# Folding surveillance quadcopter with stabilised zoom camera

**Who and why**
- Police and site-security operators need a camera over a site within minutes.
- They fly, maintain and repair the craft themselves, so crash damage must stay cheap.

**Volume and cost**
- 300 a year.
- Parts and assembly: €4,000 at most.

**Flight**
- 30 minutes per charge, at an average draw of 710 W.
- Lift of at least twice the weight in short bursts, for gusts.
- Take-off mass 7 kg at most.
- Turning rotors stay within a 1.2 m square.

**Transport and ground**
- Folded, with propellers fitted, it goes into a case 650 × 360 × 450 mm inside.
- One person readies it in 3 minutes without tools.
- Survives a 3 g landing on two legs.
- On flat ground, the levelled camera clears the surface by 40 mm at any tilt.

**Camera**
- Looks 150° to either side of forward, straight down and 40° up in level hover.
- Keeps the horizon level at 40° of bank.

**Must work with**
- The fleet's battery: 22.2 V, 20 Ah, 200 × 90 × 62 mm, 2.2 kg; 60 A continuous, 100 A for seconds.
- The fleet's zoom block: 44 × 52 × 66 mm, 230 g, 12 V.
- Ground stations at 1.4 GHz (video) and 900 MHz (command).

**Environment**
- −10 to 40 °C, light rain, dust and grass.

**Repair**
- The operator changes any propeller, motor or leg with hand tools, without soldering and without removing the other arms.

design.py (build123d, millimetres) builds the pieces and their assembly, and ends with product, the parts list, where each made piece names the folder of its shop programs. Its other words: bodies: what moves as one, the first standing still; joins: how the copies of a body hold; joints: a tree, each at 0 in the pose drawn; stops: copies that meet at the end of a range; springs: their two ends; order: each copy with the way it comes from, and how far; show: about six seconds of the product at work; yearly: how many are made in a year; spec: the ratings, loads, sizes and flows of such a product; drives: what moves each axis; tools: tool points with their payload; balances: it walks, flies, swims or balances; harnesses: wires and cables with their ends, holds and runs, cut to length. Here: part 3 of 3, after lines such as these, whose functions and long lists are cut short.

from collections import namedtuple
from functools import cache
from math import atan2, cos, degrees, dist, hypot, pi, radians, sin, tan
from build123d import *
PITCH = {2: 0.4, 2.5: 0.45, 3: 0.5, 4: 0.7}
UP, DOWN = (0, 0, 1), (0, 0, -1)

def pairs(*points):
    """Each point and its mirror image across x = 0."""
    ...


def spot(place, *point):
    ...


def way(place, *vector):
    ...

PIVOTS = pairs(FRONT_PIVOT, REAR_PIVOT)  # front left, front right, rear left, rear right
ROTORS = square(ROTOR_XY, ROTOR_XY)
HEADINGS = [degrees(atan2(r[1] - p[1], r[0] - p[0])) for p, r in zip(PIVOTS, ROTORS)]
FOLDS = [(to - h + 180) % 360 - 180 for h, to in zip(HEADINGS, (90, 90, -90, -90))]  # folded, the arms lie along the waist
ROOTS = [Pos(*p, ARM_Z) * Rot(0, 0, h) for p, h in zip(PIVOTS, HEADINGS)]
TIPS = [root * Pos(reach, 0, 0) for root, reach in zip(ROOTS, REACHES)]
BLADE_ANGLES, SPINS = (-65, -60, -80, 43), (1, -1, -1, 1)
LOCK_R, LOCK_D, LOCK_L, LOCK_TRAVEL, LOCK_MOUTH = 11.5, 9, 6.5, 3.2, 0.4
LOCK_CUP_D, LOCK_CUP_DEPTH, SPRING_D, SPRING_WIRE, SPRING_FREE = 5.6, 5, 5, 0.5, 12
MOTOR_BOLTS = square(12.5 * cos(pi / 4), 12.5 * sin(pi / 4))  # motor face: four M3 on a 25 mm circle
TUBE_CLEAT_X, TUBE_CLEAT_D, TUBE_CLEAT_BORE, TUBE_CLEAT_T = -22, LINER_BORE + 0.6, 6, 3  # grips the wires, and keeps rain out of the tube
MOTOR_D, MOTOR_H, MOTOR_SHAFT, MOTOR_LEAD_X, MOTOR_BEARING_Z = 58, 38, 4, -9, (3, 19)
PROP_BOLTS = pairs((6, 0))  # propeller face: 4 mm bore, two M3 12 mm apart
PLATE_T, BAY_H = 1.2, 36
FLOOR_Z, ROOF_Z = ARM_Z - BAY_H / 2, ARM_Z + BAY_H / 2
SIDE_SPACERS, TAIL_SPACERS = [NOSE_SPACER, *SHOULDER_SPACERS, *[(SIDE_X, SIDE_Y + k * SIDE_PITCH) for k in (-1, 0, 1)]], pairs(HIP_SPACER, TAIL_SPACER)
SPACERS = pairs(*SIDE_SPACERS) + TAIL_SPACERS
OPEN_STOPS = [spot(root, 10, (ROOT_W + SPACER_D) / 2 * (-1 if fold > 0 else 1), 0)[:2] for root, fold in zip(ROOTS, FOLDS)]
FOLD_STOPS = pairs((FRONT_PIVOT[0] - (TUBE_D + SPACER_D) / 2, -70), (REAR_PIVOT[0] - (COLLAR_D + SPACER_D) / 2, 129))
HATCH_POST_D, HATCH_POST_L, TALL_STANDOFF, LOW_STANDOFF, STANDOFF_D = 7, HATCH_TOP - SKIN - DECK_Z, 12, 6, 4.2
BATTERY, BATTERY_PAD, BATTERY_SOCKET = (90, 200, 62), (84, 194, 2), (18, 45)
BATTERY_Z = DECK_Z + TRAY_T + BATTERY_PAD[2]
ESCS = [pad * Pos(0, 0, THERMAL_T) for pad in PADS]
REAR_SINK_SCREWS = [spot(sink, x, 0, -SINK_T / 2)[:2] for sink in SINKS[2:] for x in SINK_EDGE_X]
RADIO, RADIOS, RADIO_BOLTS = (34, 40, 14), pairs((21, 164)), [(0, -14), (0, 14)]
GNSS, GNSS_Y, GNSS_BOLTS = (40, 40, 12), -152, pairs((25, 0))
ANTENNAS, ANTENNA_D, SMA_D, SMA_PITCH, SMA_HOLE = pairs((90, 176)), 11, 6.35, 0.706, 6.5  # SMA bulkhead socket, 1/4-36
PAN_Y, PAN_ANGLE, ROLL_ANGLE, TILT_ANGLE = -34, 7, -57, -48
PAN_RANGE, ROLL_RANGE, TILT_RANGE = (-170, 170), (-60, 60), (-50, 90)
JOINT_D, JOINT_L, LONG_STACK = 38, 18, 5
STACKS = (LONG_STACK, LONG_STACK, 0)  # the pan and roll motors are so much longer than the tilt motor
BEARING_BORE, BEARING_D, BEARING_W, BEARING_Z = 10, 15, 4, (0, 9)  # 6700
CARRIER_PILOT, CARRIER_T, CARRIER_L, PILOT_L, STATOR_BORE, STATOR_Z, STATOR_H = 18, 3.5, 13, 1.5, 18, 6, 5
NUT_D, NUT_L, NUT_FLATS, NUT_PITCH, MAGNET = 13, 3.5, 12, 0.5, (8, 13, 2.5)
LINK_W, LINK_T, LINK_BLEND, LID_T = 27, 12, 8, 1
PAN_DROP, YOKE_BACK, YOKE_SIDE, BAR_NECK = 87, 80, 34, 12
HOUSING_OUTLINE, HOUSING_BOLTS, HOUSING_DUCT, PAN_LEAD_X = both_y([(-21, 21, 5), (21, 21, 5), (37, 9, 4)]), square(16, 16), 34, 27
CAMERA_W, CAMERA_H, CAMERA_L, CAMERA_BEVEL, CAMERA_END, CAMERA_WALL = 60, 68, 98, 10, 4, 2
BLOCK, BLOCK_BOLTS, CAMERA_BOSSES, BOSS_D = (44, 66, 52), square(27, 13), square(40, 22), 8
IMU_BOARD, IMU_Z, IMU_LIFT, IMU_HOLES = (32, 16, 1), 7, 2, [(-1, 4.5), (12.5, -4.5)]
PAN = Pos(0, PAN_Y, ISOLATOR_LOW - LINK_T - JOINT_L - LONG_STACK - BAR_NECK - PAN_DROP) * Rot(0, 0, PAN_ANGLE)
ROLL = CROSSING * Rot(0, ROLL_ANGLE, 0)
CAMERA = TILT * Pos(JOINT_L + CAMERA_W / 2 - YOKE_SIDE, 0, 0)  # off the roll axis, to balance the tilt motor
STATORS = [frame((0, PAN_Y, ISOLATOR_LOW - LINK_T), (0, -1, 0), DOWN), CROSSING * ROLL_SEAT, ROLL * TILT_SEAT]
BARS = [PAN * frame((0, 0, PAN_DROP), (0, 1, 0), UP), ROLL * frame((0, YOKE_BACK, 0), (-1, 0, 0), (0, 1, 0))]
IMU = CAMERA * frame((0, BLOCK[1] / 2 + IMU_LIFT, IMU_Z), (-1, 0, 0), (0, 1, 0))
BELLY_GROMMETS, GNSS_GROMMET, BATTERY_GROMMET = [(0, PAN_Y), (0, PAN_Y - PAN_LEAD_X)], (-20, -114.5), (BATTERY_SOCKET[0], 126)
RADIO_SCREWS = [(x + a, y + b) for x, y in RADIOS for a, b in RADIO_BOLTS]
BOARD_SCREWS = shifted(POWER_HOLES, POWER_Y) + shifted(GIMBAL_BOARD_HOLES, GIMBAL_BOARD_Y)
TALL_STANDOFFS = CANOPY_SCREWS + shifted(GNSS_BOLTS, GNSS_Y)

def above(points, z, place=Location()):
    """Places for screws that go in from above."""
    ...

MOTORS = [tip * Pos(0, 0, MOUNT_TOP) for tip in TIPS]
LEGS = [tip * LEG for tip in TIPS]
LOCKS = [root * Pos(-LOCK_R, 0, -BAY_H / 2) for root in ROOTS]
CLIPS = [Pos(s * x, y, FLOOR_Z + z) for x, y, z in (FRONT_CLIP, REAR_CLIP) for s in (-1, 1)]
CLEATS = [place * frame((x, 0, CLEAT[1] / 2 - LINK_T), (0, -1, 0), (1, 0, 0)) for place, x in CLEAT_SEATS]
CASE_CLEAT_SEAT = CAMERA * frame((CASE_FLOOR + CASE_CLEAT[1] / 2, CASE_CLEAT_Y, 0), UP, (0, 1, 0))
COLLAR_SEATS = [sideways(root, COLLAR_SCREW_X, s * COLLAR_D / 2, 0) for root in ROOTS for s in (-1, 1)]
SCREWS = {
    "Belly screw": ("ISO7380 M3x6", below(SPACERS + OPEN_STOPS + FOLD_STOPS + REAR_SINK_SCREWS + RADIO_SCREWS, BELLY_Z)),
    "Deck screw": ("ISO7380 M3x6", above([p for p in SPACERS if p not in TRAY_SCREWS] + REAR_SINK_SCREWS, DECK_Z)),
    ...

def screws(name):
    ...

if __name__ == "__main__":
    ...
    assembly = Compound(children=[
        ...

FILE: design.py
        *screws("Lamp cover screw"),  # Lamp cover screw
        *screws("Propeller screw"),  # Propeller screw
        *screws("Hanger screw"),  # Hanger screw
        *screws("Isolator screw"),  # Isolator screw
        *screws("Housing screw"),  # Housing screw
        *screws("Carrier screw"),  # Carrier screw
        *screws("Hub screw"),  # Hub screw
        *screws("Corner screw"),  # Corner screw
        *screws("Cover screw"),  # Cover screw
        *screws("Block screw"),  # Block screw
        *screws("Sensor screw"),  # Sensor screw
        *screws("Case screw"),  # Case screw
    ])


# ---------------------------------------------------------------- product
def each(name, count, k=0):
    """The k-th set of count copies."""
    return [f"{name}-{k * count + i + 1}" for i in range(count)]


def made(name, material, finish, **more):
    return {name: {"folder": name.lower().replace(" ", "_"), "material": material, "finish": finish, **more}}


def tapped(d, starts, along, depth, male=False, pitch=None):
    return [{"male": male, "d": d, "pitch": pitch or PITCH[d], "from": list(p), "to": [a + b * depth for a, b in zip(p, along)]} for p in starts]


def put(names, direction, travel=40, **more):
    return {"put": [names] if isinstance(names, str) else names, "from": list(direction), "travel": travel, **more}


def drive(name, count=None, k=0):
    """The steps that drive a set of screws home, one for each direction."""
    places, steps = SCREWS[name][1], {}
    count = count or len(places)
    for copy, place in zip(each(name, count, k), places[k * count:]):
        steps.setdefault(tuple(way(place, *UP)), []).append(copy)
    return [put(names, direction, 18) for direction, names in steps.items()]


def drive_at(name, points):
    """The step that drives the upright screws of one kind that stand at these places."""
    found = [(copy, place) for copy, place in zip(each(name, len(SCREWS[name][1])), SCREWS[name][1]) if any(dist(spot(place, 0, 0, 0)[:2], at) < 0.1 for at in points)]
    return put([copy for copy, _ in found], way(found[0][1], *UP), 18)


AL, AL7075, AL5052, STAINLESS = "aluminium 6061-T6", "aluminium 7075-T6", "aluminium 5052-H32", "stainless steel 303"
BLACK, SILVER, PLASTIC, RUBBER = "black anodised", "aluminium", "black plastic", "black rubber"
MOTOR = "brushless outrunner motor 5208, 340 rpm/V, 22.2 V 600 W"
LONG_MOTOR, SHORT_MOTOR = (f"frameless brushless gimbal motor {size}, 12 V 5 W" for size in (3110, 3105))
SIZES = ("Long", "Long", "Short")  # of the pan, roll and tilt joints
BEARING = "ball bearing 6700ZZ 10x15x4"
CORNERS = ("front left", "front right", "rear left", "rear right")
TUBES = each("Front tube", 2) + each("Rear tube", 2)
PROPELLERS = ["Anticlockwise propeller-1", "Clockwise propeller-1", "Clockwise propeller-2", "Anticlockwise propeller-2"]
GIMBAL_LINKS = ("Pan bar", "Pan leg", "Yoke bar", "Yoke leg")
COVER_SCREWS = [each("Cover screw", 14)[a:b] for a, b in ((0, 4), (4, 8), (8, 10), (10, 14))]
SEATS = ("Pan housing-1", "Pan leg-1", "Yoke leg-1")
PANELS = {"Left side panel-1": pairs(*SIDE_SPACERS)[::2], "Right side panel-1": SIDE_SPACERS, "Tail panel-1": TAIL_SPACERS}

PIECES = {
    **{k: v for name in ("Frame spacer", "Hatch post", "Isolator post", "Arm root", "Front tube", "Rear tube", "Motor mount",
                         "Propeller plate", "Upper isolator plate", "Lower isolator plate", "Pan housing", "Pan bar", "Pan leg", "Yoke bar", "Yoke leg",
                         "Pan bar cover", "Pan leg cover", "Yoke bar cover", "Yoke leg cover") for k, v in made(name, AL, BLACK).items()},
    **{k: v for name in ("Speed controller", "Power board", "Flight controller", "Gimbal board", "Lamp board", "Encoder board", "Inertial board")
       for k, v in made(name, "FR4", "green plastic").items()},
    **made("Lower plate", AL7075, BLACK),
    **made("Upper plate", AL7075, BLACK),
    **made("Stop post", AL7075, BLACK),
    **{k: v for size in SIZES[1:] for k, v in (made(f"{size} stator carrier", AL, BLACK) | made(f"{size} bearing spacer", STAINLESS, "stainless steel")).items()},
    **{k: v for axis in ("Pan", "Roll", "Tilt") for k, v in made(f"{axis} stop disc", AL7075, SILVER).items()},
    **made("Front heat sink", AL, BLACK),
    **made("Rear heat sink", AL, SILVER),
    **made("Tube liner", AL, SILVER),
    **made("Leg socket", AL, BLACK),
    **made("Leg", AL7075, "#55524f paint"),
    **{k: v for size in SIZES[1:] for k, v in made(f"{size} rotor hub", AL7075, BLACK, threads=tapped(BEARING_BORE, [(0, 0, 0)], DOWN, NUT_L - 0.2, True, NUT_PITCH)).items()},
    **made("Shaft nut", STAINLESS, "stainless steel", threads=tapped(BEARING_BORE, [(0, 0, 0)], DOWN, NUT_L, False, NUT_PITCH)),
    **made("Battery tray", AL5052, SILVER),
    **made("Pivot bush", STAINLESS, "stainless steel"),
    **made("Lock pin", STAINLESS, "blackened steel"),
    **made("Lock spring", "stainless steel 304", "stainless steel"),
    **made("Pivot shim", "acetal (POM)", PLASTIC),
    **made("Nose", "PA12", "#4a4b4d paint"),
    **made("Left side panel", "PA12", PLASTIC),
    **made("Right side panel", "PA12", PLASTIC),
    **made("Wire guide", "PA12", PLASTIC),
    **made("Tail panel", "PA12", PLASTIC),
    **made("Camera case", AL, BLACK),
    **made("Camera lid", "PA12", "#2b2b2f paint"),
    **made("Canopy", "ASA", "#3c3d40 plastic"),
    **made("Battery hatch", "ASA", "#3c3d40 plastic"),
    **made("Lamp cover", "PC", "#dcd8dc plastic"),
    **made("Foot", "rubber EPDM", RUBBER),
    **made("Loom cleat", "silicone", RUBBER),
    **made("Case cleat", "silicone", RUBBER),
    **made("Tube cleat", "silicone", RUBBER),
    **made("Damper", "silicone", RUBBER),
    **made("Gasket", "foam", RUBBER),
    **made("Battery pad", "foam", RUBBER),
    **made("Battery buffer", "PA12", PLASTIC),
    **made("Soft pad", "foam", "grey rubber"),
    **made("Thermal pad", "silicone", "grey rubber"),
    "Motor base": {"bought": MOTOR, "material": AL, "finish": "#77777a paint", "grams": 24, "threads": tapped(3, [(x, y, 0) for x, y in MOTOR_BOLTS], UP, 6)},
    "Motor stator": {"bought": MOTOR, "material": "copper", "finish": "copper", "grams": 68},
    "Motor bearing": {"bought": MOTOR, "material": "bearing steel 100Cr6", "finish": "steel", "grams": 2},
    "Motor bell": {"bought": MOTOR, "material": AL, "finish": BLACK, "grams": 54, "threads": tapped(3, [(x, y, MOTOR_H) for x, y in PROP_BOLTS], DOWN, 8)},
    "Anticlockwise propeller": {"bought": "carbon propeller 18x6.1 CCW", "material": "carbon fibre", "finish": PLASTIC, "grams": 30},
    "Clockwise propeller": {"bought": "carbon propeller 18x6.1 CW", "material": "carbon fibre", "finish": PLASTIC, "grams": 30},
    "Long gimbal stator": {"bought": LONG_MOTOR, "material": "copper", "finish": "copper", "grams": 30},
    "Long gimbal rotor": {"bought": LONG_MOTOR, "material": "mild steel S235", "finish": "blackened steel", "grams": 30},
    "Short gimbal stator": {"bought": SHORT_MOTOR, "material": "copper", "finish": "copper", "grams": 17},
    "Short gimbal rotor": {"bought": SHORT_MOTOR, "material": "mild steel S235", "finish": "blackened steel", "grams": 20},
    "Bearing outer ring": {"bought": BEARING, "material": "bearing steel 100Cr6", "finish": "steel", "grams": 1.2},
    "Bearing inner ring": {"bought": BEARING, "material": "bearing steel 100Cr6", "finish": "steel", "grams": 0.7},
    "Wave washer": {"bought": "bearing preload wave washer 12.4 x 14.8 x 0.2, 1.6 high, 18 N at 1.0", "material": "spring steel", "finish": "steel", "grams": 0.08, "flexible": True},
    "Encoder magnet": {"bought": "NdFeB ring magnet 13x8x2.5, diametric", "finish": "nickel", "grams": 1.5},  # 23 to 56 mT at the encoder
    "Stop dowel": {"bought": "hardened dowel pin 2 x 6", "material": "bearing steel 100Cr6", "finish": "steel", "grams": 0.15},
    "Collar washer": {"bought": "ISO7089 M2.5", "finish": "blackened steel"},
    "Zoom block": {"bought": "zoom camera block 1080p 30x, 12 V 5 W, 100BASE-T1", "finish": PLASTIC, "grams": 230,
                   "threads": tapped(2, [(-BLOCK[0] / 2, y, z) for y, z in BLOCK_BOLTS], (1, 0, 0), 4) + tapped(2, [(-x, BLOCK[1] / 2 + IMU_LIFT, IMU_Z + y) for x, y in IMU_HOLES], (0, -1, 0), 5)},
    "Window": {"bought": "coated glass window 35 x 1.5", "material": "glass", "finish": "clear", "grams": 4},
    "Battery": {"bought": "lithium polymer battery pack 6S 22.2 V 20 Ah with protection and precharge circuit, fuse, thermistor and 60 A XT120 socket", "finish": "#30405a plastic", "grams": 2200},
    "Strap": {"bought": "hook-and-loop strap 20 x 400", "material": "fabric", "finish": "black fabric", "grams": 8},
    "Video link": {"bought": "HD video transmitter module 1.4 GHz, 12 V 6 W", "material": AL, "finish": SILVER, "grams": 38, "threads": tapped(3, [(x, y, 0) for x, y in RADIO_BOLTS], UP, 6)},
    "Command radio": {"bought": "command and telemetry radio module 900 MHz, 5 V 2 W", "material": AL, "finish": SILVER, "grams": 28, "threads": tapped(3, [(x, y, 0) for x, y in RADIO_BOLTS], UP, 6)},
    "Satellite receiver": {"bought": "GNSS receiver module with compass, 5 V 0.5 W", "finish": PLASTIC, "grams": 25},
    "Antenna socket": {"bought": "SMA bulkhead socket, right angle", "material": "brass C360", "finish": "brass", "grams": 5, "threads": tapped(SMA_D, [(0, 0, 0)], DOWN, 11, True, SMA_PITCH)},
    "Antenna nut": {"bought": "SMA panel nut 1/4-36", "material": "brass C360", "finish": "nickel", "grams": 0.5, "threads": tapped(SMA_D, [(0, 0, 0)], UP, 2, False, SMA_PITCH)},
    "Video antenna": {"bought": "dipole antenna 1.4 GHz, SMA", "finish": PLASTIC, "grams": 22, "threads": tapped(SMA_D, [(0, 0, 0)], DOWN, 6.5, False, SMA_PITCH)},
    "Command antenna": {"bought": "dipole antenna 900 MHz, SMA", "finish": PLASTIC, "grams": 20, "threads": tapped(SMA_D, [(0, 0, 0)], DOWN, 6.5, False, SMA_PITCH)},
    "Safety pin": {"bought": "nylon anti-drop pin for damper balls", "material": "PA6", "finish": PLASTIC, "grams": 0.5},
    "Safety cap": {"bought": "nylon push-on cap 3 x 11", "material": "PA6", "finish": PLASTIC, "grams": 0.3},
    "Small grommet": {"bought": "split rubber grommet 3.6 x 8 x 1.2", "material": "rubber", "finish": RUBBER, "grams": 0.3},
    "Large grommet": {"bought": "rubber grommet 13 x 17 x 1.2", "material": "rubber", "finish": RUBBER, "grams": 1},
    "Wide grommet": {"bought": "rubber grommet 26 x 30 x 1.2", "material": "rubber", "finish": RUBBER, "grams": 1.6},
    "Thumb screw": {"bought": "knurled thumb screw DIN 464 M3x8", "material": STAINLESS, "finish": "blackened steel", "grams": 4, "threads": tapped(3, [(0, 0, 0)], DOWN, 8, True)},
    "Low standoff": {"bought": f"STANDOFF M3x{LOW_STANDOFF}", "finish": "stainless steel"},  # hardened stainless, to clinch into 7075
    "Tall standoff": {"bought": f"STANDOFF M3x{TALL_STANDOFF}", "finish": "stainless steel"},
    **{name: {"bought": standard, "finish": "stainless steel" if name == "Pivot screw" else "blackened steel"} for name, (standard, _) in SCREWS.items()},
}


def sets(k, **counts):
    return [copy for name, count in counts.items() for copy in each(name.replace("_", " "), count, k)]


def sized(k, *kinds):
    """Joint k's copies of the pieces that come in two lengths."""
    return [f"{SIZES[k]} {kind}-{k % 2 + 1}" for kind in kinds]


DISCS = ("Pan stop disc-1", "Roll stop disc-1", "Tilt stop disc-1")


def stator_side(k):
    return [DISCS[k], *sized(k, "stator carrier", "gimbal stator"), *sets(k, Bearing_outer_ring=2, Wave_washer=1, Encoder_board=1, Carrier_screw=4)]

def rotor_side(k):
    return sized(k, "rotor hub", "gimbal rotor", "bearing spacer") + sets(k, Stop_dowel=1, Bearing_inner_ring=2, Shaft_nut=1, Encoder_magnet=1, Hub_screw=4)


BODIES = {"fuselage": ["Lower plate-1"]}
JOINTS, STOPS, SPRINGS, DRIVES = [], [], [], []
JOINS = [*[[c, "Lower plate-1", "press"] for c in each("Low standoff", len(BOARD_SCREWS))],
         *[[c, "Upper plate-1", "press"] for c in each("Tall standoff", len(TALL_STANDOFFS))],
         *[[c, other, "glue"] for c in each("Soft pad", 4) for other in ("Lower plate-1", "Flight controller-1")],
         *[[cap, pin, "press"] for cap, pin in zip(each("Safety cap", 4), each("Safety pin", 4))],  # the caps grip by barbs
         *[[pin, ball, "press"] for ball, pin in zip(each("Damper", 4), each("Safety pin", 4))],
         *[[ball, plate, "snap"] for ball in each("Damper", 4) for plate in ("Upper isolator plate-1", "Lower isolator plate-1")],
         *[[strap, "Battery-1", "tie"] for strap in each("Strap", 2)],  # drawn tight and closed by hook and loop
         *[[panel, f"Frame spacer-{SPACERS.index(at) + 1}", "glue"] for panel, spacers in PANELS.items() for at in spacers],
         *[[cleat, f"{link}-1", "press"] for cleat, link in zip(each("Loom cleat", 5), GIMBAL_LINKS * 2)],
         *[[pad, "Battery tray-1", "glue"] for pad in ("Battery pad-1", *each("Battery buffer", 4))],
         ["Case cleat-1", "Camera case-1", "press"], ["Gasket-1", "Upper plate-1", "glue"], ["Window-1", "Camera lid-1", "glue"]]


def parked(k, heading):
    """The turn that lays propeller k along a heading."""
    return round((heading - BLADE_ANGLES[k] + 90) % 180 - 90, 1)


for k, corner in enumerate(CORNERS):
    arm, rotor, lock, n, neighbour = f"{corner} arm", f"{corner} rotor", f"{corner} lock", k + 1, (k + 2) % 4
    BODIES[arm] = [TUBES[k], *sets(k, Arm_root=1, Wire_guide=1, Pivot_shim=2, Pivot_bush=2, Pivot_screw=2, Lock_spring=1, Collar_screw=2, Collar_washer=2, Tube_liner=1, Tube_cleat=1, Liner_screw=2, Motor_mount=1,
                                   Locating_screw=1, Pinch_screw=2, Motor_base=1, Motor_stator=1, Motor_bearing=2, Motor_screw=4, Lamp_board=1, Lamp_board_screw=2,
                                   Lamp_cover=1, Lamp_cover_screw=4, Leg_socket=1, Socket_screw=4, Leg=1, Foot=1)]
    BODIES[rotor] = [PROPELLERS[k], *sets(k, Motor_bell=1, Propeller_plate=1, Propeller_screw=2)]
    BODIES[lock] = [f"Lock pin-{n}"]
    # The legs fold with the arms, so the craft is held up. The pin is pressed in, the propeller laid along the arm and the neighbour's turned out of its way
    across = degrees(atan2(ROTORS[neighbour][1] - PIVOTS[k][1], ROTORS[neighbour][0] - PIVOTS[k][0])) + 90
    JOINTS += [{"name": f"{corner} fold", "type": "hinge", "on": "fuselage", "moves": arm, "at": spot(ROOTS[k], 0, 0, 0), "axis": UP, "range": sorted([0, round(FOLDS[k], 2)]),
                "after": {lock: LOCK_TRAVEL, rotor: parked(k, HEADINGS[k]), f"{CORNERS[neighbour]} rotor": parked(neighbour, across)},
                "holds_by": [f"Lock pin-{n}", "Lower plate-1"], "lifted": True},
               {"name": lock, "type": "slide", "on": arm, "moves": lock, "at": spot(LOCKS[k], 0, 0, 0), "axis": UP, "range": [0, LOCK_TRAVEL]},
               {"name": rotor, "type": "hinge", "on": arm, "moves": rotor, "at": spot(MOTORS[k], 0, 0, 13), "axis": UP}]
    STOPS += [{"joint": f"{corner} fold", "at": 0, "between": [f"Arm root-{n}", f"Stop post-{n}"]},
              {"joint": f"{corner} fold", "at": round(FOLDS[k], 2), "between": [TUBES[k] if k < 2 else f"Arm root-{n}", f"Stop post-{n + 4}"]},
              {"joint": lock, "at": 0, "between": [f"Lock pin-{n}", "Lower plate-1"]},
              {"joint": lock, "at": LOCK_TRAVEL, "between": [f"Lock pin-{n}", f"Arm root-{n}"]}]
    SPRINGS.append({"copy": f"Lock spring-{n}", "from": [lock, spot(LOCKS[k], 0, 0, LOCK_L - LOCK_CUP_DEPTH)], "to": [arm, spot(LOCKS[k], 0, 0, LOCK_L + LOCK_TRAVEL)]})
    # 0.028 N m an amp: 18 A rated, 27 A peak. Hovering takes 0.35 N m at 3700 rpm. The speed is reached under light load only:
    # the controller's shunt holds the current to the peak, at which the propeller turns 5500 rpm and lifts 32 N.
    DRIVES.append({"joint": rotor, "by": [f"Motor stator-{n}", f"Motor bell-{n}"], "rated": 0.5, "peak": 0.75, "speed": 6500 * 6, "brake": False})
    JOINS += [*[[shim, f"Arm root-{n}", "press"] for shim in each("Pivot shim", 2, k)], [TUBES[k], f"Arm root-{n}", "glue"], [f"Tube liner-{n}", TUBES[k], "glue"], [f"Tube cleat-{n}", f"Tube liner-{n}", "press"],
              [f"Wire guide-{n}", f"Arm root-{n}", "glue"], [f"Motor mount-{n}", TUBES[k], "clamp"], [f"Leg-{n}", f"Leg socket-{n}", "glue"], [f"Foot-{n}", f"Leg-{n}", "press"]]

BODIES["pan arm"] = ["Pan bar-1", "Pan leg-1", "Pan bar cover-1", "Pan leg cover-1", "Loom cleat-5", *sets(0, Loom_cleat=2, Corner_screw=2), *COVER_SCREWS[0], *COVER_SCREWS[1], *rotor_side(0), *stator_side(1)]
BODIES["roll yoke"] = ["Yoke bar-1", "Yoke leg-1", "Yoke bar cover-1", "Yoke leg cover-1", *sets(1, Loom_cleat=2, Corner_screw=2), *COVER_SCREWS[2], *COVER_SCREWS[3], *rotor_side(1), *stator_side(2)]
BODIES["camera"] = ["Camera case-1", "Case cleat-1", "Camera lid-1", "Zoom block-1", "Window-1", "Inertial board-1", *sets(0, Block_screw=4, Sensor_screw=2, Case_screw=4), *rotor_side(2)]
for k, (name, on, moves, axis, limits, pose) in enumerate((("pan", "fuselage", "pan arm", UP, PAN_RANGE, PAN_ANGLE),
                                                            ("roll", "pan arm", "roll yoke", way(PAN, 0, 1, 0), ROLL_RANGE, ROLL_ANGLE),
                                                            ("tilt", "roll yoke", "camera", way(ROLL, 1, 0, 0), TILT_RANGE, TILT_ANGLE))):
    n = k + 1
    JOINTS.append({"name": name, "type": "hinge", "on": on, "moves": moves, "at": spot(STATORS[k], 0, 0, CARRIER_L / 2), "axis": axis, "range": [v - pose for v in limits]})
    carrier, stator, hub, magnets = sized(k, "stator carrier", "gimbal stator", "rotor hub", "gimbal rotor")
    rated, peak = (0.15, 0.25) if STACKS[k] else (0.08, 0.15)  # at 5 W, and at 15 W for seconds
    DRIVES.append({"joint": name, "by": [stator, magnets], "rated": rated, "peak": peak, "speed": 120, "brake": False})
    JOINS += [[stator, carrier, "glue"], [DISCS[k], carrier, "glue"], [magnets, hub, "glue"], [f"Stop dowel-{n}", hub, "press"], [f"Encoder magnet-{n}", f"Shaft nut-{n}", "glue"],
              [stator, f"Encoder board-{n}", "solder"], *[[c, carrier, how] for c, how in zip(each("Bearing outer ring", 2, k), ("press", "glue"))]]


def arm_steps(k):
    """One arm is built aside, lowered over its lock pin and pinned to the lower plate."""
    n, out, down = k + 1, way(ROOTS[k], 1, 0, 0), way(LEGS[k], *DOWN)
    arm = [{"put": [f"Arm root-{n}"]}, *[put(shim, side, 10) for shim, side in zip(each("Pivot shim", 2, k), (DOWN, UP))], put(f"Wire guide-{n}", out, 50), put(TUBES[k], out, 50),
           *[put(f"Collar washer-{i + 1}", way(COLLAR_SEATS[i], *UP), 10) for i in (2 * k, 2 * k + 1)],
           *drive("Collar screw", 2, k), put(f"Tube liner-{n}", out, 80), *drive("Liner screw", 2, k),
           put(f"Motor mount-{n}", out), *drive("Locating screw", 1, k), *drive("Pinch screw", 2, k),
           put(sets(k, Motor_base=1, Motor_stator=1, Motor_bearing=2, Motor_bell=1), UP), put(each("Motor screw", 4, k), DOWN, 50),
           put(f"Lamp board-{n}", DOWN), *drive("Lamp board screw", 2, k)]
    return [put(f"Lock pin-{n}", UP), put(f"Lock spring-{n}", UP), {"group": f"arm {n}", "steps": arm}, put(f"@arm {n}", UP, 60),
            put(f"Pivot bush-{2 * k + 1}", DOWN), put(f"Pivot screw-{2 * k + 1}", DOWN), put(f"Tube cleat-{n}", out, 60),
            {"group": f"leg {n}", "steps": [{"put": [f"Leg socket-{n}"]}, put(f"Leg-{n}", down), put(f"Foot-{n}", down)]}, put(f"@leg {n}", down), *drive("Socket screw", 4, k),
            put(f"Lamp cover-{n}", DOWN), *drive("Lamp cover screw", 4, k)]


def panel_steps(panel, spacers):
    """A panel's spacers are bonded into it aside, so that they can't turn under their screws."""
    name = panel[:-2].lower()
    return [{"group": name, "steps": [{"put": [panel]}, put([f"Frame spacer-{SPACERS.index(at) + 1}" for at in spacers], UP)]}, put(f"@{name}", UP), drive_at("Belly screw", spacers)]


def controller_steps(k):
    """A front heat sink goes on from below, before its controller; a rear one is fitted with it."""
    n, out = k + 1, way(ESCS[k], *UP)
    board = [put(f"Thermal pad-{n}", out), put(f"Speed controller-{n}", out), *drive("Controller screw", 2, k)]
    if k < 2:
        return [put(f"Front heat sink-{n}", DOWN), *drive("Sink screw", 4, k), *board]
    return [{"group": f"controller {n}", "steps": [{"put": [f"Rear heat sink-{k - 1}"]}, *board]}, put(f"@controller {n}", UP), drive_at("Belly screw", REAR_SINK_SCREWS[2 * k - 4:][:2])]


def joint_steps(k):
    """One gimbal joint, built onto the piece that carries its stator. The hub's shaft guides the magnet ring over the stop disc and the stator."""
    n, out, back = k + 1, way(STATORS[k], *UP), way(STATORS[k], *DOWN)
    lower, upper = ([f"Bearing outer ring-{2 * k + i}", f"Bearing inner ring-{2 * k + i}"] for i in (1, 2))
    return [{"put": sized(k, "stator carrier")}, put(lower, back, 20), put(sized(k, "bearing spacer"), out, 20), put(f"Wave washer-{n}", out, 20), put(upper, out, 20),
            put(sized(k, "gimbal stator"), out, 30), put(DISCS[k], out, 10), put(f"@rotor {n}", out, 30), put(f"Stop dowel-{n}", out, 10),
            put(f"Shaft nut-{n}", back, 10), put(f"Encoder magnet-{n}", back, 10),
            put(SEATS[k], back, 20), put(f"Encoder board-{n}", back, 20), *drive("Carrier screw", 4, k)]


def bar_steps(k, bar):
    return [*joint_steps(k), put(bar, way(BARS[k], *DOWN), 10), *drive("Hub screw", 4, k)]


def cover_steps(k):
    return [put(names, way(CLEATS[k], 0, 1, 0), 11) for names in (each("Loom cleat", 5)[k::4], f"{GIMBAL_LINKS[k]} cover-1", COVER_SCREWS[k])]


CAMERA_OUT = way(CAMERA, 1, 0, 0)
# The heavy wires are soldered to the power board and the speed controllers on the bench, before these are lacquered and fitted
ORDER = [
    {"put": ["Lower plate-1"]}, put(each("Low standoff", len(BOARD_SCREWS)), DOWN),
    *[step for post, at in zip(each("Stop post", 8), OPEN_STOPS + FOLD_STOPS) for step in (put(post, UP), drive_at("Belly screw", [at]))],
    put(["Video link-1", "Command radio-1"], UP), drive_at("Belly screw", RADIO_SCREWS), put(each("Antenna socket", 2), UP), put(each("Antenna nut", 2), DOWN),
    *[step for panel, spacers in PANELS.items() for step in panel_steps(panel, spacers)],
    {"group": "power", "steps": [{"put": ["Power board-1"]}]}, put("@power", UP), put("Gimbal board-1", UP), *drive("Board screw"),
    *[step for k in range(4) for step in controller_steps(k)],
    *[step for k in range(4) for step in arm_steps(k)],
    *[{"group": f"rotor {k + 1}", "steps": [{"put": sized(k, "rotor hub")}, put(sized(k, "gimbal rotor"), way(STATORS[k], *DOWN), 30)]} for k in range(3)],
    {"group": "pan joint", "steps": bar_steps(0, "Pan bar-1")},
    {"group": "tilt joint", "steps": joint_steps(2)},
    {"group": "block", "steps": [{"put": ["Zoom block-1"]}, put("Inertial board-1", way(IMU, *UP)), *drive("Sensor screw")]},
    {"group": "hanger", "steps": [{"put": ["Upper isolator plate-1"]}, put(each("Isolator post", 4), UP), *drive("Isolator screw")]},
    {"group": "gimbal", "steps": [
        *bar_steps(1, "Yoke bar-1"), put("@tilt joint", way(BARS[1], 1, 0, 0), 20), *drive("Corner screw", 2, 1), *cover_steps(2), *cover_steps(3),
        put("Camera case-1", CAMERA_OUT), *drive("Hub screw", 4, 2), put("Case cleat-1", CAMERA_OUT, 15), put("@block", CAMERA_OUT, 60),
        *[{"put": each("Block screw", 4)[k::2], "path": [way(ROLL, -13, 0, 0), way(ROLL, 0, 0, z)]} for k, z in enumerate((50, -50))],
        put("Camera lid-1", CAMERA_OUT), put(each("Case screw", 4), CAMERA_OUT), put("Window-1", way(CAMERA, 0, -1, 0), 10),
        put("@pan joint", way(BARS[0], -1, 0, 0), 20), *drive("Corner screw", 2, 0), *cover_steps(0), *cover_steps(1),
        # The dampers' lips are pulled through the plates with a cord
        put("Lower isolator plate-1", UP), *drive("Housing screw"), put(each("Damper", 4), UP), put("@hanger", UP), put(each("Safety pin", 4), UP), put(each("Safety cap", 4), DOWN, 8)]},
    put("@gimbal", DOWN), *drive("Hanger screw"), put(each("Small grommet", 2), UP), put(each("Soft pad", 4), UP), put("Flight controller-1", UP),
    {"group": "deck", "steps": [
        {"put": ["Upper plate-1"]}, put(each("Tall standoff", len(TALL_STANDOFFS)), DOWN), put(["Large grommet-1", "Wide grommet-1"], UP),
        put(each("Hatch post", 2), UP), *drive("Post screw"), put("Gasket-1", UP)]},
    # Before they are tightened, the stop posts are slid up to their locked arms within the play of their holes
    put("@deck", UP), *drive("Deck screw"), put(each("Pivot bush", 8)[1::2], UP), put(each("Pivot screw", 8)[1::2], UP),
    put("Battery tray-1", UP), *drive("Tray screw"), put(["Battery pad-1", *each("Battery buffer", 4)], UP),
    {"put": each("Strap", 2), "in_place": "threaded"},  # led under the deck by a finger through the tray's windows, and left open until the battery is in
    put("Satellite receiver-1", UP), *drive("Receiver screw"), put("Canopy-1", UP, 90), *drive("Canopy screw"), put("Nose-1", (0, -1, 0)), *drive("Nose screw"),
    put(["Video antenna-1", "Command antenna-1"], DOWN), put(PROPELLERS, UP), put(each("Propeller plate", 4), UP), *drive("Propeller screw"),
    put("Battery-1", UP, 90), put("Battery hatch-1", UP, 60), put(each("Thumb screw", 2), UP),
]

# The nets on each kind of socket, from pin 1
PINS = {
    "lamp": ("VLAMP", "LAMP"),
    "power": ("+5V", "+5V", "AMPS", "VOLTS", "GND", "GND", "GND"),  # the only lead with seven ways, so it fits no other socket
    "receiver": ("+5V", "GNSS_TX", "GNSS_RX", "SCL", "SDA", "GND"),
    "radio": ("+5V", "RADIO_TX", "RADIO_RX", "GND"),
    "command": ("GIMBAL_TX", "GIMBAL_RX", "GND"),
    "gimbal supply": ("+12V",) * 4 + ("GND",) * 4,
    "link supply": ("+12V", "GND"),
    "video": ("VIDEO_P", "VIDEO_N"),
    "gyro": ("+3V3", "SCL", "SDA", "GND"),
    "camera": ("+12V_CAMERA", "GND", "VIDEO_P", "VIDEO_N"),
    **{name: (axis + "U", axis + "V", axis + "W", "+3V3", axis + "ANGLE", "GND") for name, axis in (("joint", ""), ("pan", "PAN_"), ("roll", "ROLL_"), ("tilt", "TILT_"))},
}
PINS["gimbal"] = PINS["roll"] + PINS["tilt"] + PINS["gyro"] + PINS["camera"]
COLOURS = {"+3V3": "orange", "+": "red", "VLAMP": "red", "VBAT": "red", "PACK": "red", "GND": "black", "LAMP": "black"}
SIGNAL_COLOURS = {"_U": "brown", "_V": "green", "_W": "blue", "_ANGLE": "violet"}
HARNESSES = []


def socket(board, ref, **more):
    return {"board": board, "ref": ref, **more}


def port(unit, by, place, at, out, row=(1, 0, 0), **more):
    return {"on": unit, "by": by, "at": spot(place, *at), "out": way(place, *out), "row": way(place, *row), **more}


def stuck(on, place, at, along, by="tape"):
    return {"by": by, "on": on, "at": spot(place, *at), "along": way(place, *along)}


def gripped(by, place, along, **more):
    return {"by": by, "at": spot(place, 0, 0, 0), "along": way(place, *along), **more}


def wires(nets, a, b, size, amps, first=1, far_nets=None, colour="white"):
    """One wire a net, pin for pin. Signals and an encoder's supply carry next to nothing."""
    rows, to_motor = [], "U" in (far_nets or nets)
    for k, (net, far) in enumerate(zip(nets, far_nets or nets)):
        rail = next((c for start, c in COLOURS.items() if net.startswith(start)), None)
        signal = next((c for end, c in SIGNAL_COLOURS.items() if net.endswith(end)), colour)
        rows.append([net if net == far else f"{net}>{far}", f"{a}.{first + k}", f"{b}.{k + 1}", f"{size} {rail or signal}", amps if (far in "UVW" if to_motor else rail) else 0.015])
    return rows


def lead(name, after, a, b, via, rows, holds=None, cover=None):
    run = ["a", *via, "b"]
    HARNESSES.append({"name": name, "after": after, "ends": {"a": a, "b": b}, "holds": holds or {}, "runs": [{"via": run, "cover": cover} if cover else run], "wires": rows})


def floor_holds(*places, lift):
    """Strips of tape that hold a lead down on the lower plate."""
    return {f"t{k + 1}": stuck("Lower plate-1", Location(), (x, y, FLOOR_Z + lift), (0, 1, 0)) for k, (x, y) in enumerate(places)}


# Supply rails
#   PACK, VBAT  battery, through its XT120 plug and the power board's shunt: 22.2 V, 32 A hovering, 55 A at the rotors' rated torque, 100 A for seconds
#   +12V        power board, fuse F2: 5 A at most; 1.7 A to the gimbal and camera (4.2 A with all three bridges at their 1.25 A limit), 0.5 A to the video link
#   +5V         power board, fuse F1: 3 A at most; 0.7 A to the flight controller, satellite receiver and command radio
#   +3V3        a regulator on each board; the gimbal board's also feeds the encoders and the inertial board, 0.05 A
# Loads and sensors
#   rotor motors    speed controller J5, Arm harness 1 to 4; commanded by flight controller J2 to J5, Throttle lead 1 to 4
#   lamps           speed controller J4, Arm harness 1 to 4
#   pan motor, pan encoder                        gimbal board U3 and J4, Pan lead
#   roll and tilt motors and encoders             gimbal board U4, U5 and J5, Gimbal loom
# inertial board, zoom block                    gimbal board J5, Gimbal loom
#   satellite receiver, command radio             flight controller J6 and J8, Receiver lead and Radio lead
# Like others of its kind it has no brakes and no stop button: the pilot disarms it by radio, and the battery's plug cuts all power.
FLIGHT_UNIT, POWER_UNIT, GIMBAL_UNIT = "Flight controller-1", "Power board-1", "Gimbal board-1"
for k, (root, tip, esc) in enumerate(zip(ROOTS, TIPS, ESCS)):
    n, s, rear, controller = k + 1, (-1, 1)[k % 2], k > 1, f"Speed controller-{k + 1}"
    to_clip = [s * 89, 182, FLOOR_Z + 20] if rear else [s * 57, -146, FLOOR_Z + 29]
    HARNESSES.append({  # the motor's own leads run through the arm, and end in a plug that passes it
        "name": f"Arm harness {n}", "after": f"Pivot screw-{2 * k + 1}",
        "ends": {"phases": socket(controller, "J5"), "motor": port(f"Motor base-{n}", "lead", MOTORS[k], (MOTOR_LEAD_X, 0, 0), DOWN, (0, 1, 0), pitch=3),
                 "switch": socket(controller, "J4"), "lamp": socket(f"Lamp board-{n}", "J1")},
        "holds": {"clip": gripped(list(PANELS)[min(k, 2)], CLIPS[k], (s, 0, 0)), "fork": gripped(f"Tube cleat-{n}", tip * Pos(TUBE_CLEAT_X, 0, 0), (1, 0, 0), after=f"Tube cleat-{n}")},
        "runs": [["phases", (44, 32)[rear], to_clip, "clip"], ["switch", (118, 95)[rear], spot(esc, -32, -9, 21), spot(esc, 8, 0, 24), "clip"],
                 ["clip", (247, 218)[rear], spot(root, 16, 0, 2), spot(root, 60, 0, 0), "fork"],
                 ["fork", 30, "motor"], ["fork", 42, spot(tip, -5, 0, -9), "lamp"]],
        "wires": [*wires("UVW", "phases", "motor", "AWG16 silicone", 14.7, colour="black"), *wires(PINS["lamp"], "switch", "lamp", "AWG28 silicone", 0.03)]})
    # The wires lie across the cups of their XT30 plug, to clear the deck
    lead(f"Controller supply {n}", "Board screw-1", socket(POWER_UNIT, f"J{10 + n}", exit=[-s if rear else s, 0, 0], keyed="all four carry the same"), socket(controller, "J1"),
         [72, [s * 21, 96, 307], spot(esc, -46, 0, 14)] if rear else [66, [s * 45, 48, 303], "t1", 31, "t2", 62, [s * 48, -54, 302]],
         [["VBAT>PACK", "a.2", "b.1", "AWG16 silicone red", 13.3], ["GND", "a.1", "b.2", "AWG16 silicone black", 13.3]],
         None if rear else floor_holds((s * 43, 8), (s * 43, -22), lift=2.6))
    lead(f"Throttle lead {n}", FLIGHT_UNIT, socket(FLIGHT_UNIT, f"J{k + 2}", keyed="label"), socket(controller, "J3"),
         [90, [s * 34, 30, 311], [s * 49, 46, 300], "t1", 85, [s * 33, 106, 299 - 8 * s], spot(esc, -42, 10, 20)] if rear else [85, [s * 30, -32, 307], spot(esc, -46, 8, 22)],
         wires((f"PWM{n}", "TELEM", "GND"), "a", "b", "AWG28 silicone", 0.01, far_nets=("PWM", "TELEM", "GND")),
         floor_holds((s * 45, 76), lift=1.2) if rear else None, "twisted")

lead("Battery lead", POWER_UNIT, socket(POWER_UNIT, "J1"),
     port("Battery-1", "XT90", Pos(0, 0, BATTERY_Z), (BATTERY_SOCKET[0], BATTERY[1] / 2, BATTERY_SOCKET[1]), (0, 1, 0), after="Battery-1", amps=60, mm2=8.7),
     [112, [BATTERY_GROMMET[0], 122, ROOF_Z], [BATTERY_GROMMET[0], 139, 348]], wires(("PACK", "GND"), "a", "b", "AWG8 silicone", 55))
VIDEO_LINK, COMMAND_RADIO = above(RADIOS, FLOOR_Z)
FORWARD, RADIO_FRONT = (0, -1, 0), -RADIO[1] / 2
lead("Flight supply", FLIGHT_UNIT, socket(POWER_UNIT, "J3"), socket(FLIGHT_UNIT, "J1"), [50, [-7, 39, 308]],
     wires(PINS["power"], "a", "b", "AWG26 silicone", 0.35))
lead("Gimbal supply", FLIGHT_UNIT, socket(POWER_UNIT, "J4"), socket(GIMBAL_UNIT, "J1"), [65, [27, 36, 302], "t1", 50, "t2", 60, [30, -82, 303]],
     wires(PINS["gimbal supply"], "a", "b", "AWG28 silicone", 0.45), floor_holds((34, 0), (34, -48), lift=1.8), "twisted")
lead("Gimbal command", FLIGHT_UNIT, socket(FLIGHT_UNIT, "J7", keyed="grey sleeve"), socket(GIMBAL_UNIT, "J2"), [50, [10, -30, 303], "t1", 75, [21, -80, 298], [21, -104, 305]],
     wires(PINS["command"], "a", "b", "AWG28 silicone", 0.01), floor_holds((16, -56), lift=1.6), "grey sleeve")
lead("Video lead", FLIGHT_UNIT, socket(GIMBAL_UNIT, "J3"), port("Video link-1", "JST SH 2", VIDEO_LINK, (-8, RADIO_FRONT, 6), FORWARD, keyed="label"),
     [60, [-30, -82, 302], "t1", 50, "t2", 135, [-30, 44, 298], [-27, 72, 301], [-29, 104, 296], "t3", 24],
     wires(PINS["video"], "a", "b", "AWG28 silicone", 0.01), floor_holds((-34, -48), (-34, 0), (-29, 120), lift=0.9), "twisted")
lead("Link supply", FLIGHT_UNIT, socket(POWER_UNIT, "J5"), port("Video link-1", "JST GH 2", VIDEO_LINK, (6, RADIO_FRONT, 6), FORWARD), [60, [-20, 106, 303]],
     wires(PINS["link supply"], "a", "b", "AWG26 silicone", 0.5), cover="twisted")
lead("Radio lead", FLIGHT_UNIT, socket(FLIGHT_UNIT, "J8"), port("Command radio-1", "JST GH 4", COMMAND_RADIO, (-11, RADIO_FRONT, 6), FORWARD),
     [130, [5, 36, 305], [0, 72, 304], [-1, 108, 296]], wires(PINS["radio"], "a", "b", "AWG28 silicone", 0.4), cover="twisted")
lead("Receiver lead", FLIGHT_UNIT, socket(FLIGHT_UNIT, "J6"),
     port("Satellite receiver-1", "JST GH 6", Pos(0, GNSS_Y, ROOF_Z + TALL_STANDOFF), (-7, GNSS[1] / 2, GNSS[2] / 2), (0, 1, 0), after="Receiver screw-1"),
     [50, [-11, -30, 303], "t1", 110, [-22, -78, 297], [-21, -104, 304], [*GNSS_GROMMET, ROOF_Z], [-12, -117, 334]], wires(PINS["receiver"], "a", "b", "AWG28 silicone", 0.1), floor_holds((-15, -56), lift=1.5), "twisted")
for k, (radio, place, s) in enumerate(zip(("Video link-1", "Command radio-1"), (VIDEO_LINK, COMMAND_RADIO), (-1, 1))):
    HARNESSES.append({"name": f"Antenna lead {k + 1}", "after": f"Antenna nut-{k + 1}", "runs": [["a", 60, "b"]], "cables": [{"kind": "coax", "d": 1.13, "from": "a", "to": "b"}],
                      "ends": {"a": port(radio, "U.FL", place, (13 * s, -8, RADIO[2]), UP, (0, 1, 0), exit=[s, 0, 0]),
                               "b": port(f"Antenna socket-{k + 1}", "lead", Pos(*ANTENNAS[k], FLOOR_Z), (-4 * s, 0, 4), (-s, 0, 0), (0, 1, 0))}})

FINE = "AWG30 PTFE"
lead("Pan lead", "Hanger screw-1", socket(GIMBAL_UNIT, "J4"), socket("Encoder board-1", "J1", after="Carrier screw-1"),
     [50, [-8, -71, 303], "g", 60, spot(STATORS[0], PAN_LEAD_X, 0, -LINK_T)], wires(PINS["pan"], "a", "b", FINE, 0.6, far_nets=PINS["joint"]),
     {"g": {**stuck("Small grommet-2", Location(), (*BELLY_GROMMETS[1], FLOOR_Z), DOWN, "glue"), "after": "Small grommet-2"}})


def through_link(k, *between):
    """From a hollow shaft along a bar's duct, round the corner and down the leg to its encoder board."""
    holds = {f"bar{k}": gripped(f"Loom cleat-{2 * k + 1}", CLEATS[2 * k], UP), f"leg{k}": gripped(f"Loom cleat-{2 * k + 2}", CLEATS[2 * k + 1], DOWN)}
    return holds, [spot(STATORS[k], 0, 0, -NUT_L), spot(STATORS[k], 0, 0, JOINT_L), spot(BARS[k], 5, 0, -2), f"bar{k}", *between, f"leg{k}"]


def screened_pair(to, first, pins=None, amps=0.01):
    """A socket's two signals as a twisted pair, whose screen and drain wire are its ground."""
    colours = iter(("white", "blue"))
    cores = [[net, str(first + k), str(k + 1), *(("black", amps) if net == "GND" else (next(colours), 0.015))] for k, net in enumerate(PINS[pins or to]) if k]
    return {"kind": "2xAWG32 PTFE screened twisted pair robot cable with drain wire", "d": 1.2, "from": "a", "to": to, "cores": cores}


(PAN_HOLDS, PAN_WAY), (YOKE_HOLDS, YOKE_WAY) = through_link(0, 62, "corner", 15), through_link(1, 28, spot(BARS[1], YOKE_SIDE, 0, -LINK_T / 2))
OVER_ENCODER = [[spot(seat, 20, 0, -9), spot(seat, 6, 0, -9.5)] for seat in STATORS]
HARNESSES.append({
    "name": "Gimbal loom", "after": "Corner screw-4",
    "ends": {"a": socket(GIMBAL_UNIT, "J5", after="Hanger screw-1"), "roll": socket("Encoder board-2", "J1"),
             "tilt": socket("Encoder board-3", "J1"), "gyro": socket("Inertial board-1", "J1", after="Block screw-1", keyed="label"),
             "block": port("Zoom block-1", "JST SH 4", CAMERA, (-12, BLOCK[1] / 2, -12), (0, 1, 0), UP, after="Block screw-1")},
    "holds": {"g": gripped("Small grommet-1", Pos(*BELLY_GROMMETS[0], FLOOR_Z - PLATE_T / 2), DOWN, after="Small grommet-1"), **PAN_HOLDS, **YOKE_HOLDS,
              "corner": gripped("Loom cleat-5", CLEATS[4], UP),
              "case": gripped("Case cleat-1", CASE_CLEAT_SEAT, UP, after="Case cleat-1")},
    "runs": [["a", 60, [6, -48, 297], "g", 112, *PAN_WAY, 140, *OVER_ENCODER[1], *YOKE_WAY, 117, *OVER_ENCODER[2], spot(STATORS[2], 0, 0, -NUT_L), spot(STATORS[2], 0, 0, JOINT_L),
              spot(CAMERA, -24.5, 7, 0), "case"],
             ["leg0", 65, "roll"], ["leg1", 50, "tilt"], ["case", 78, spot(CAMERA, -20, 42, 0), spot(CAMERA, 14, 42, -9), spot(CAMERA, 25, 39, -2), "gyro"], ["case", 38, spot(CAMERA, -21, 42, -7), "block"]],
    "wires": [*wires(PINS["roll"], "a", "roll", FINE, 0.6, 1, PINS["joint"]), *wires(PINS["tilt"], "a", "tilt", FINE, 0.6, 7, PINS["joint"]),
              *wires(PINS["gyro"][:1], "a", "gyro", FINE, 0.01, 13), *wires(PINS["camera"][:1], "a", "block", FINE, 0.45, 17)],
    "cables": [screened_pair("gyro", 13), screened_pair("block", 17, "camera", 0.45)]})

VIEWS = [(0, 0, 10, 0.7, 600), (-80, 0, 35, 0.8, 1300), (100, 0, 35, 1.5, 2600), (0, 20, 60, 0.9, 3400), (0, 0, 90, 0.6, 3960)]
SHOW = [{"move": {"pan": pan - PAN_ANGLE, "roll": roll - ROLL_ANGLE, "tilt": tilt - TILT_ANGLE, **{f"{corner} rotor": spin * run for corner, spin in zip(CORNERS, SPINS)}},
         "seconds": seconds, "steady": True} for pan, roll, tilt, seconds, run in VIEWS]


def stow(pair, folded, pressed, blade):
    """A pair of arms with their lock pins, and their propellers at an angle to them."""
    move = {}
    for k, side in zip(pair, (-1, 1)):
        move |= {f"{CORNERS[k]} fold": folded * round(FOLDS[k], 2), f"{CORNERS[k]} lock": pressed * LOCK_TRAVEL,
                 f"{CORNERS[k]} rotor": SPINS[k] * (VIEWS[-1][-1] + 180) + parked(k, HEADINGS[k]) + side * blade}
    return move


FRONT, REAR = (0, 1), (2, 3)
SHOW += [{"move": stow(FRONT, 0, 1, 80) | stow(REAR, 0, 1, -60), "seconds": 0.6}, {"move": stow(FRONT, 1, 1, -6), "seconds": 1},
         {"move": stow(FRONT, 1, 0, -6) | stow(REAR, 1, 1, -3), "seconds": 1}, {"move": stow(REAR, 1, 0, -3), "seconds": 0.3}]

product = {
    "name": "Quadcopter surveillance drone",
    "yearly": 300,
    "pieces": PIECES,
    "bodies": BODIES,
    "joins": JOINS,
    "joints": JOINTS,
    "stops": STOPS,
    "springs": SPRINGS,
    "drives": DRIVES,
    "harnesses": HARNESSES,
    "order": ORDER,
    "tools": [{"on": "Window-1", "at": spot(CAMERA, 0, -CAMERA_L / 2, 0), "payload_kg": 0}],
    "balances": True,
    "show": SHOW,
    "spec": {"grams": 5500, "volts": 22.2, "watts": 710, "run_hours": 0.5},
}
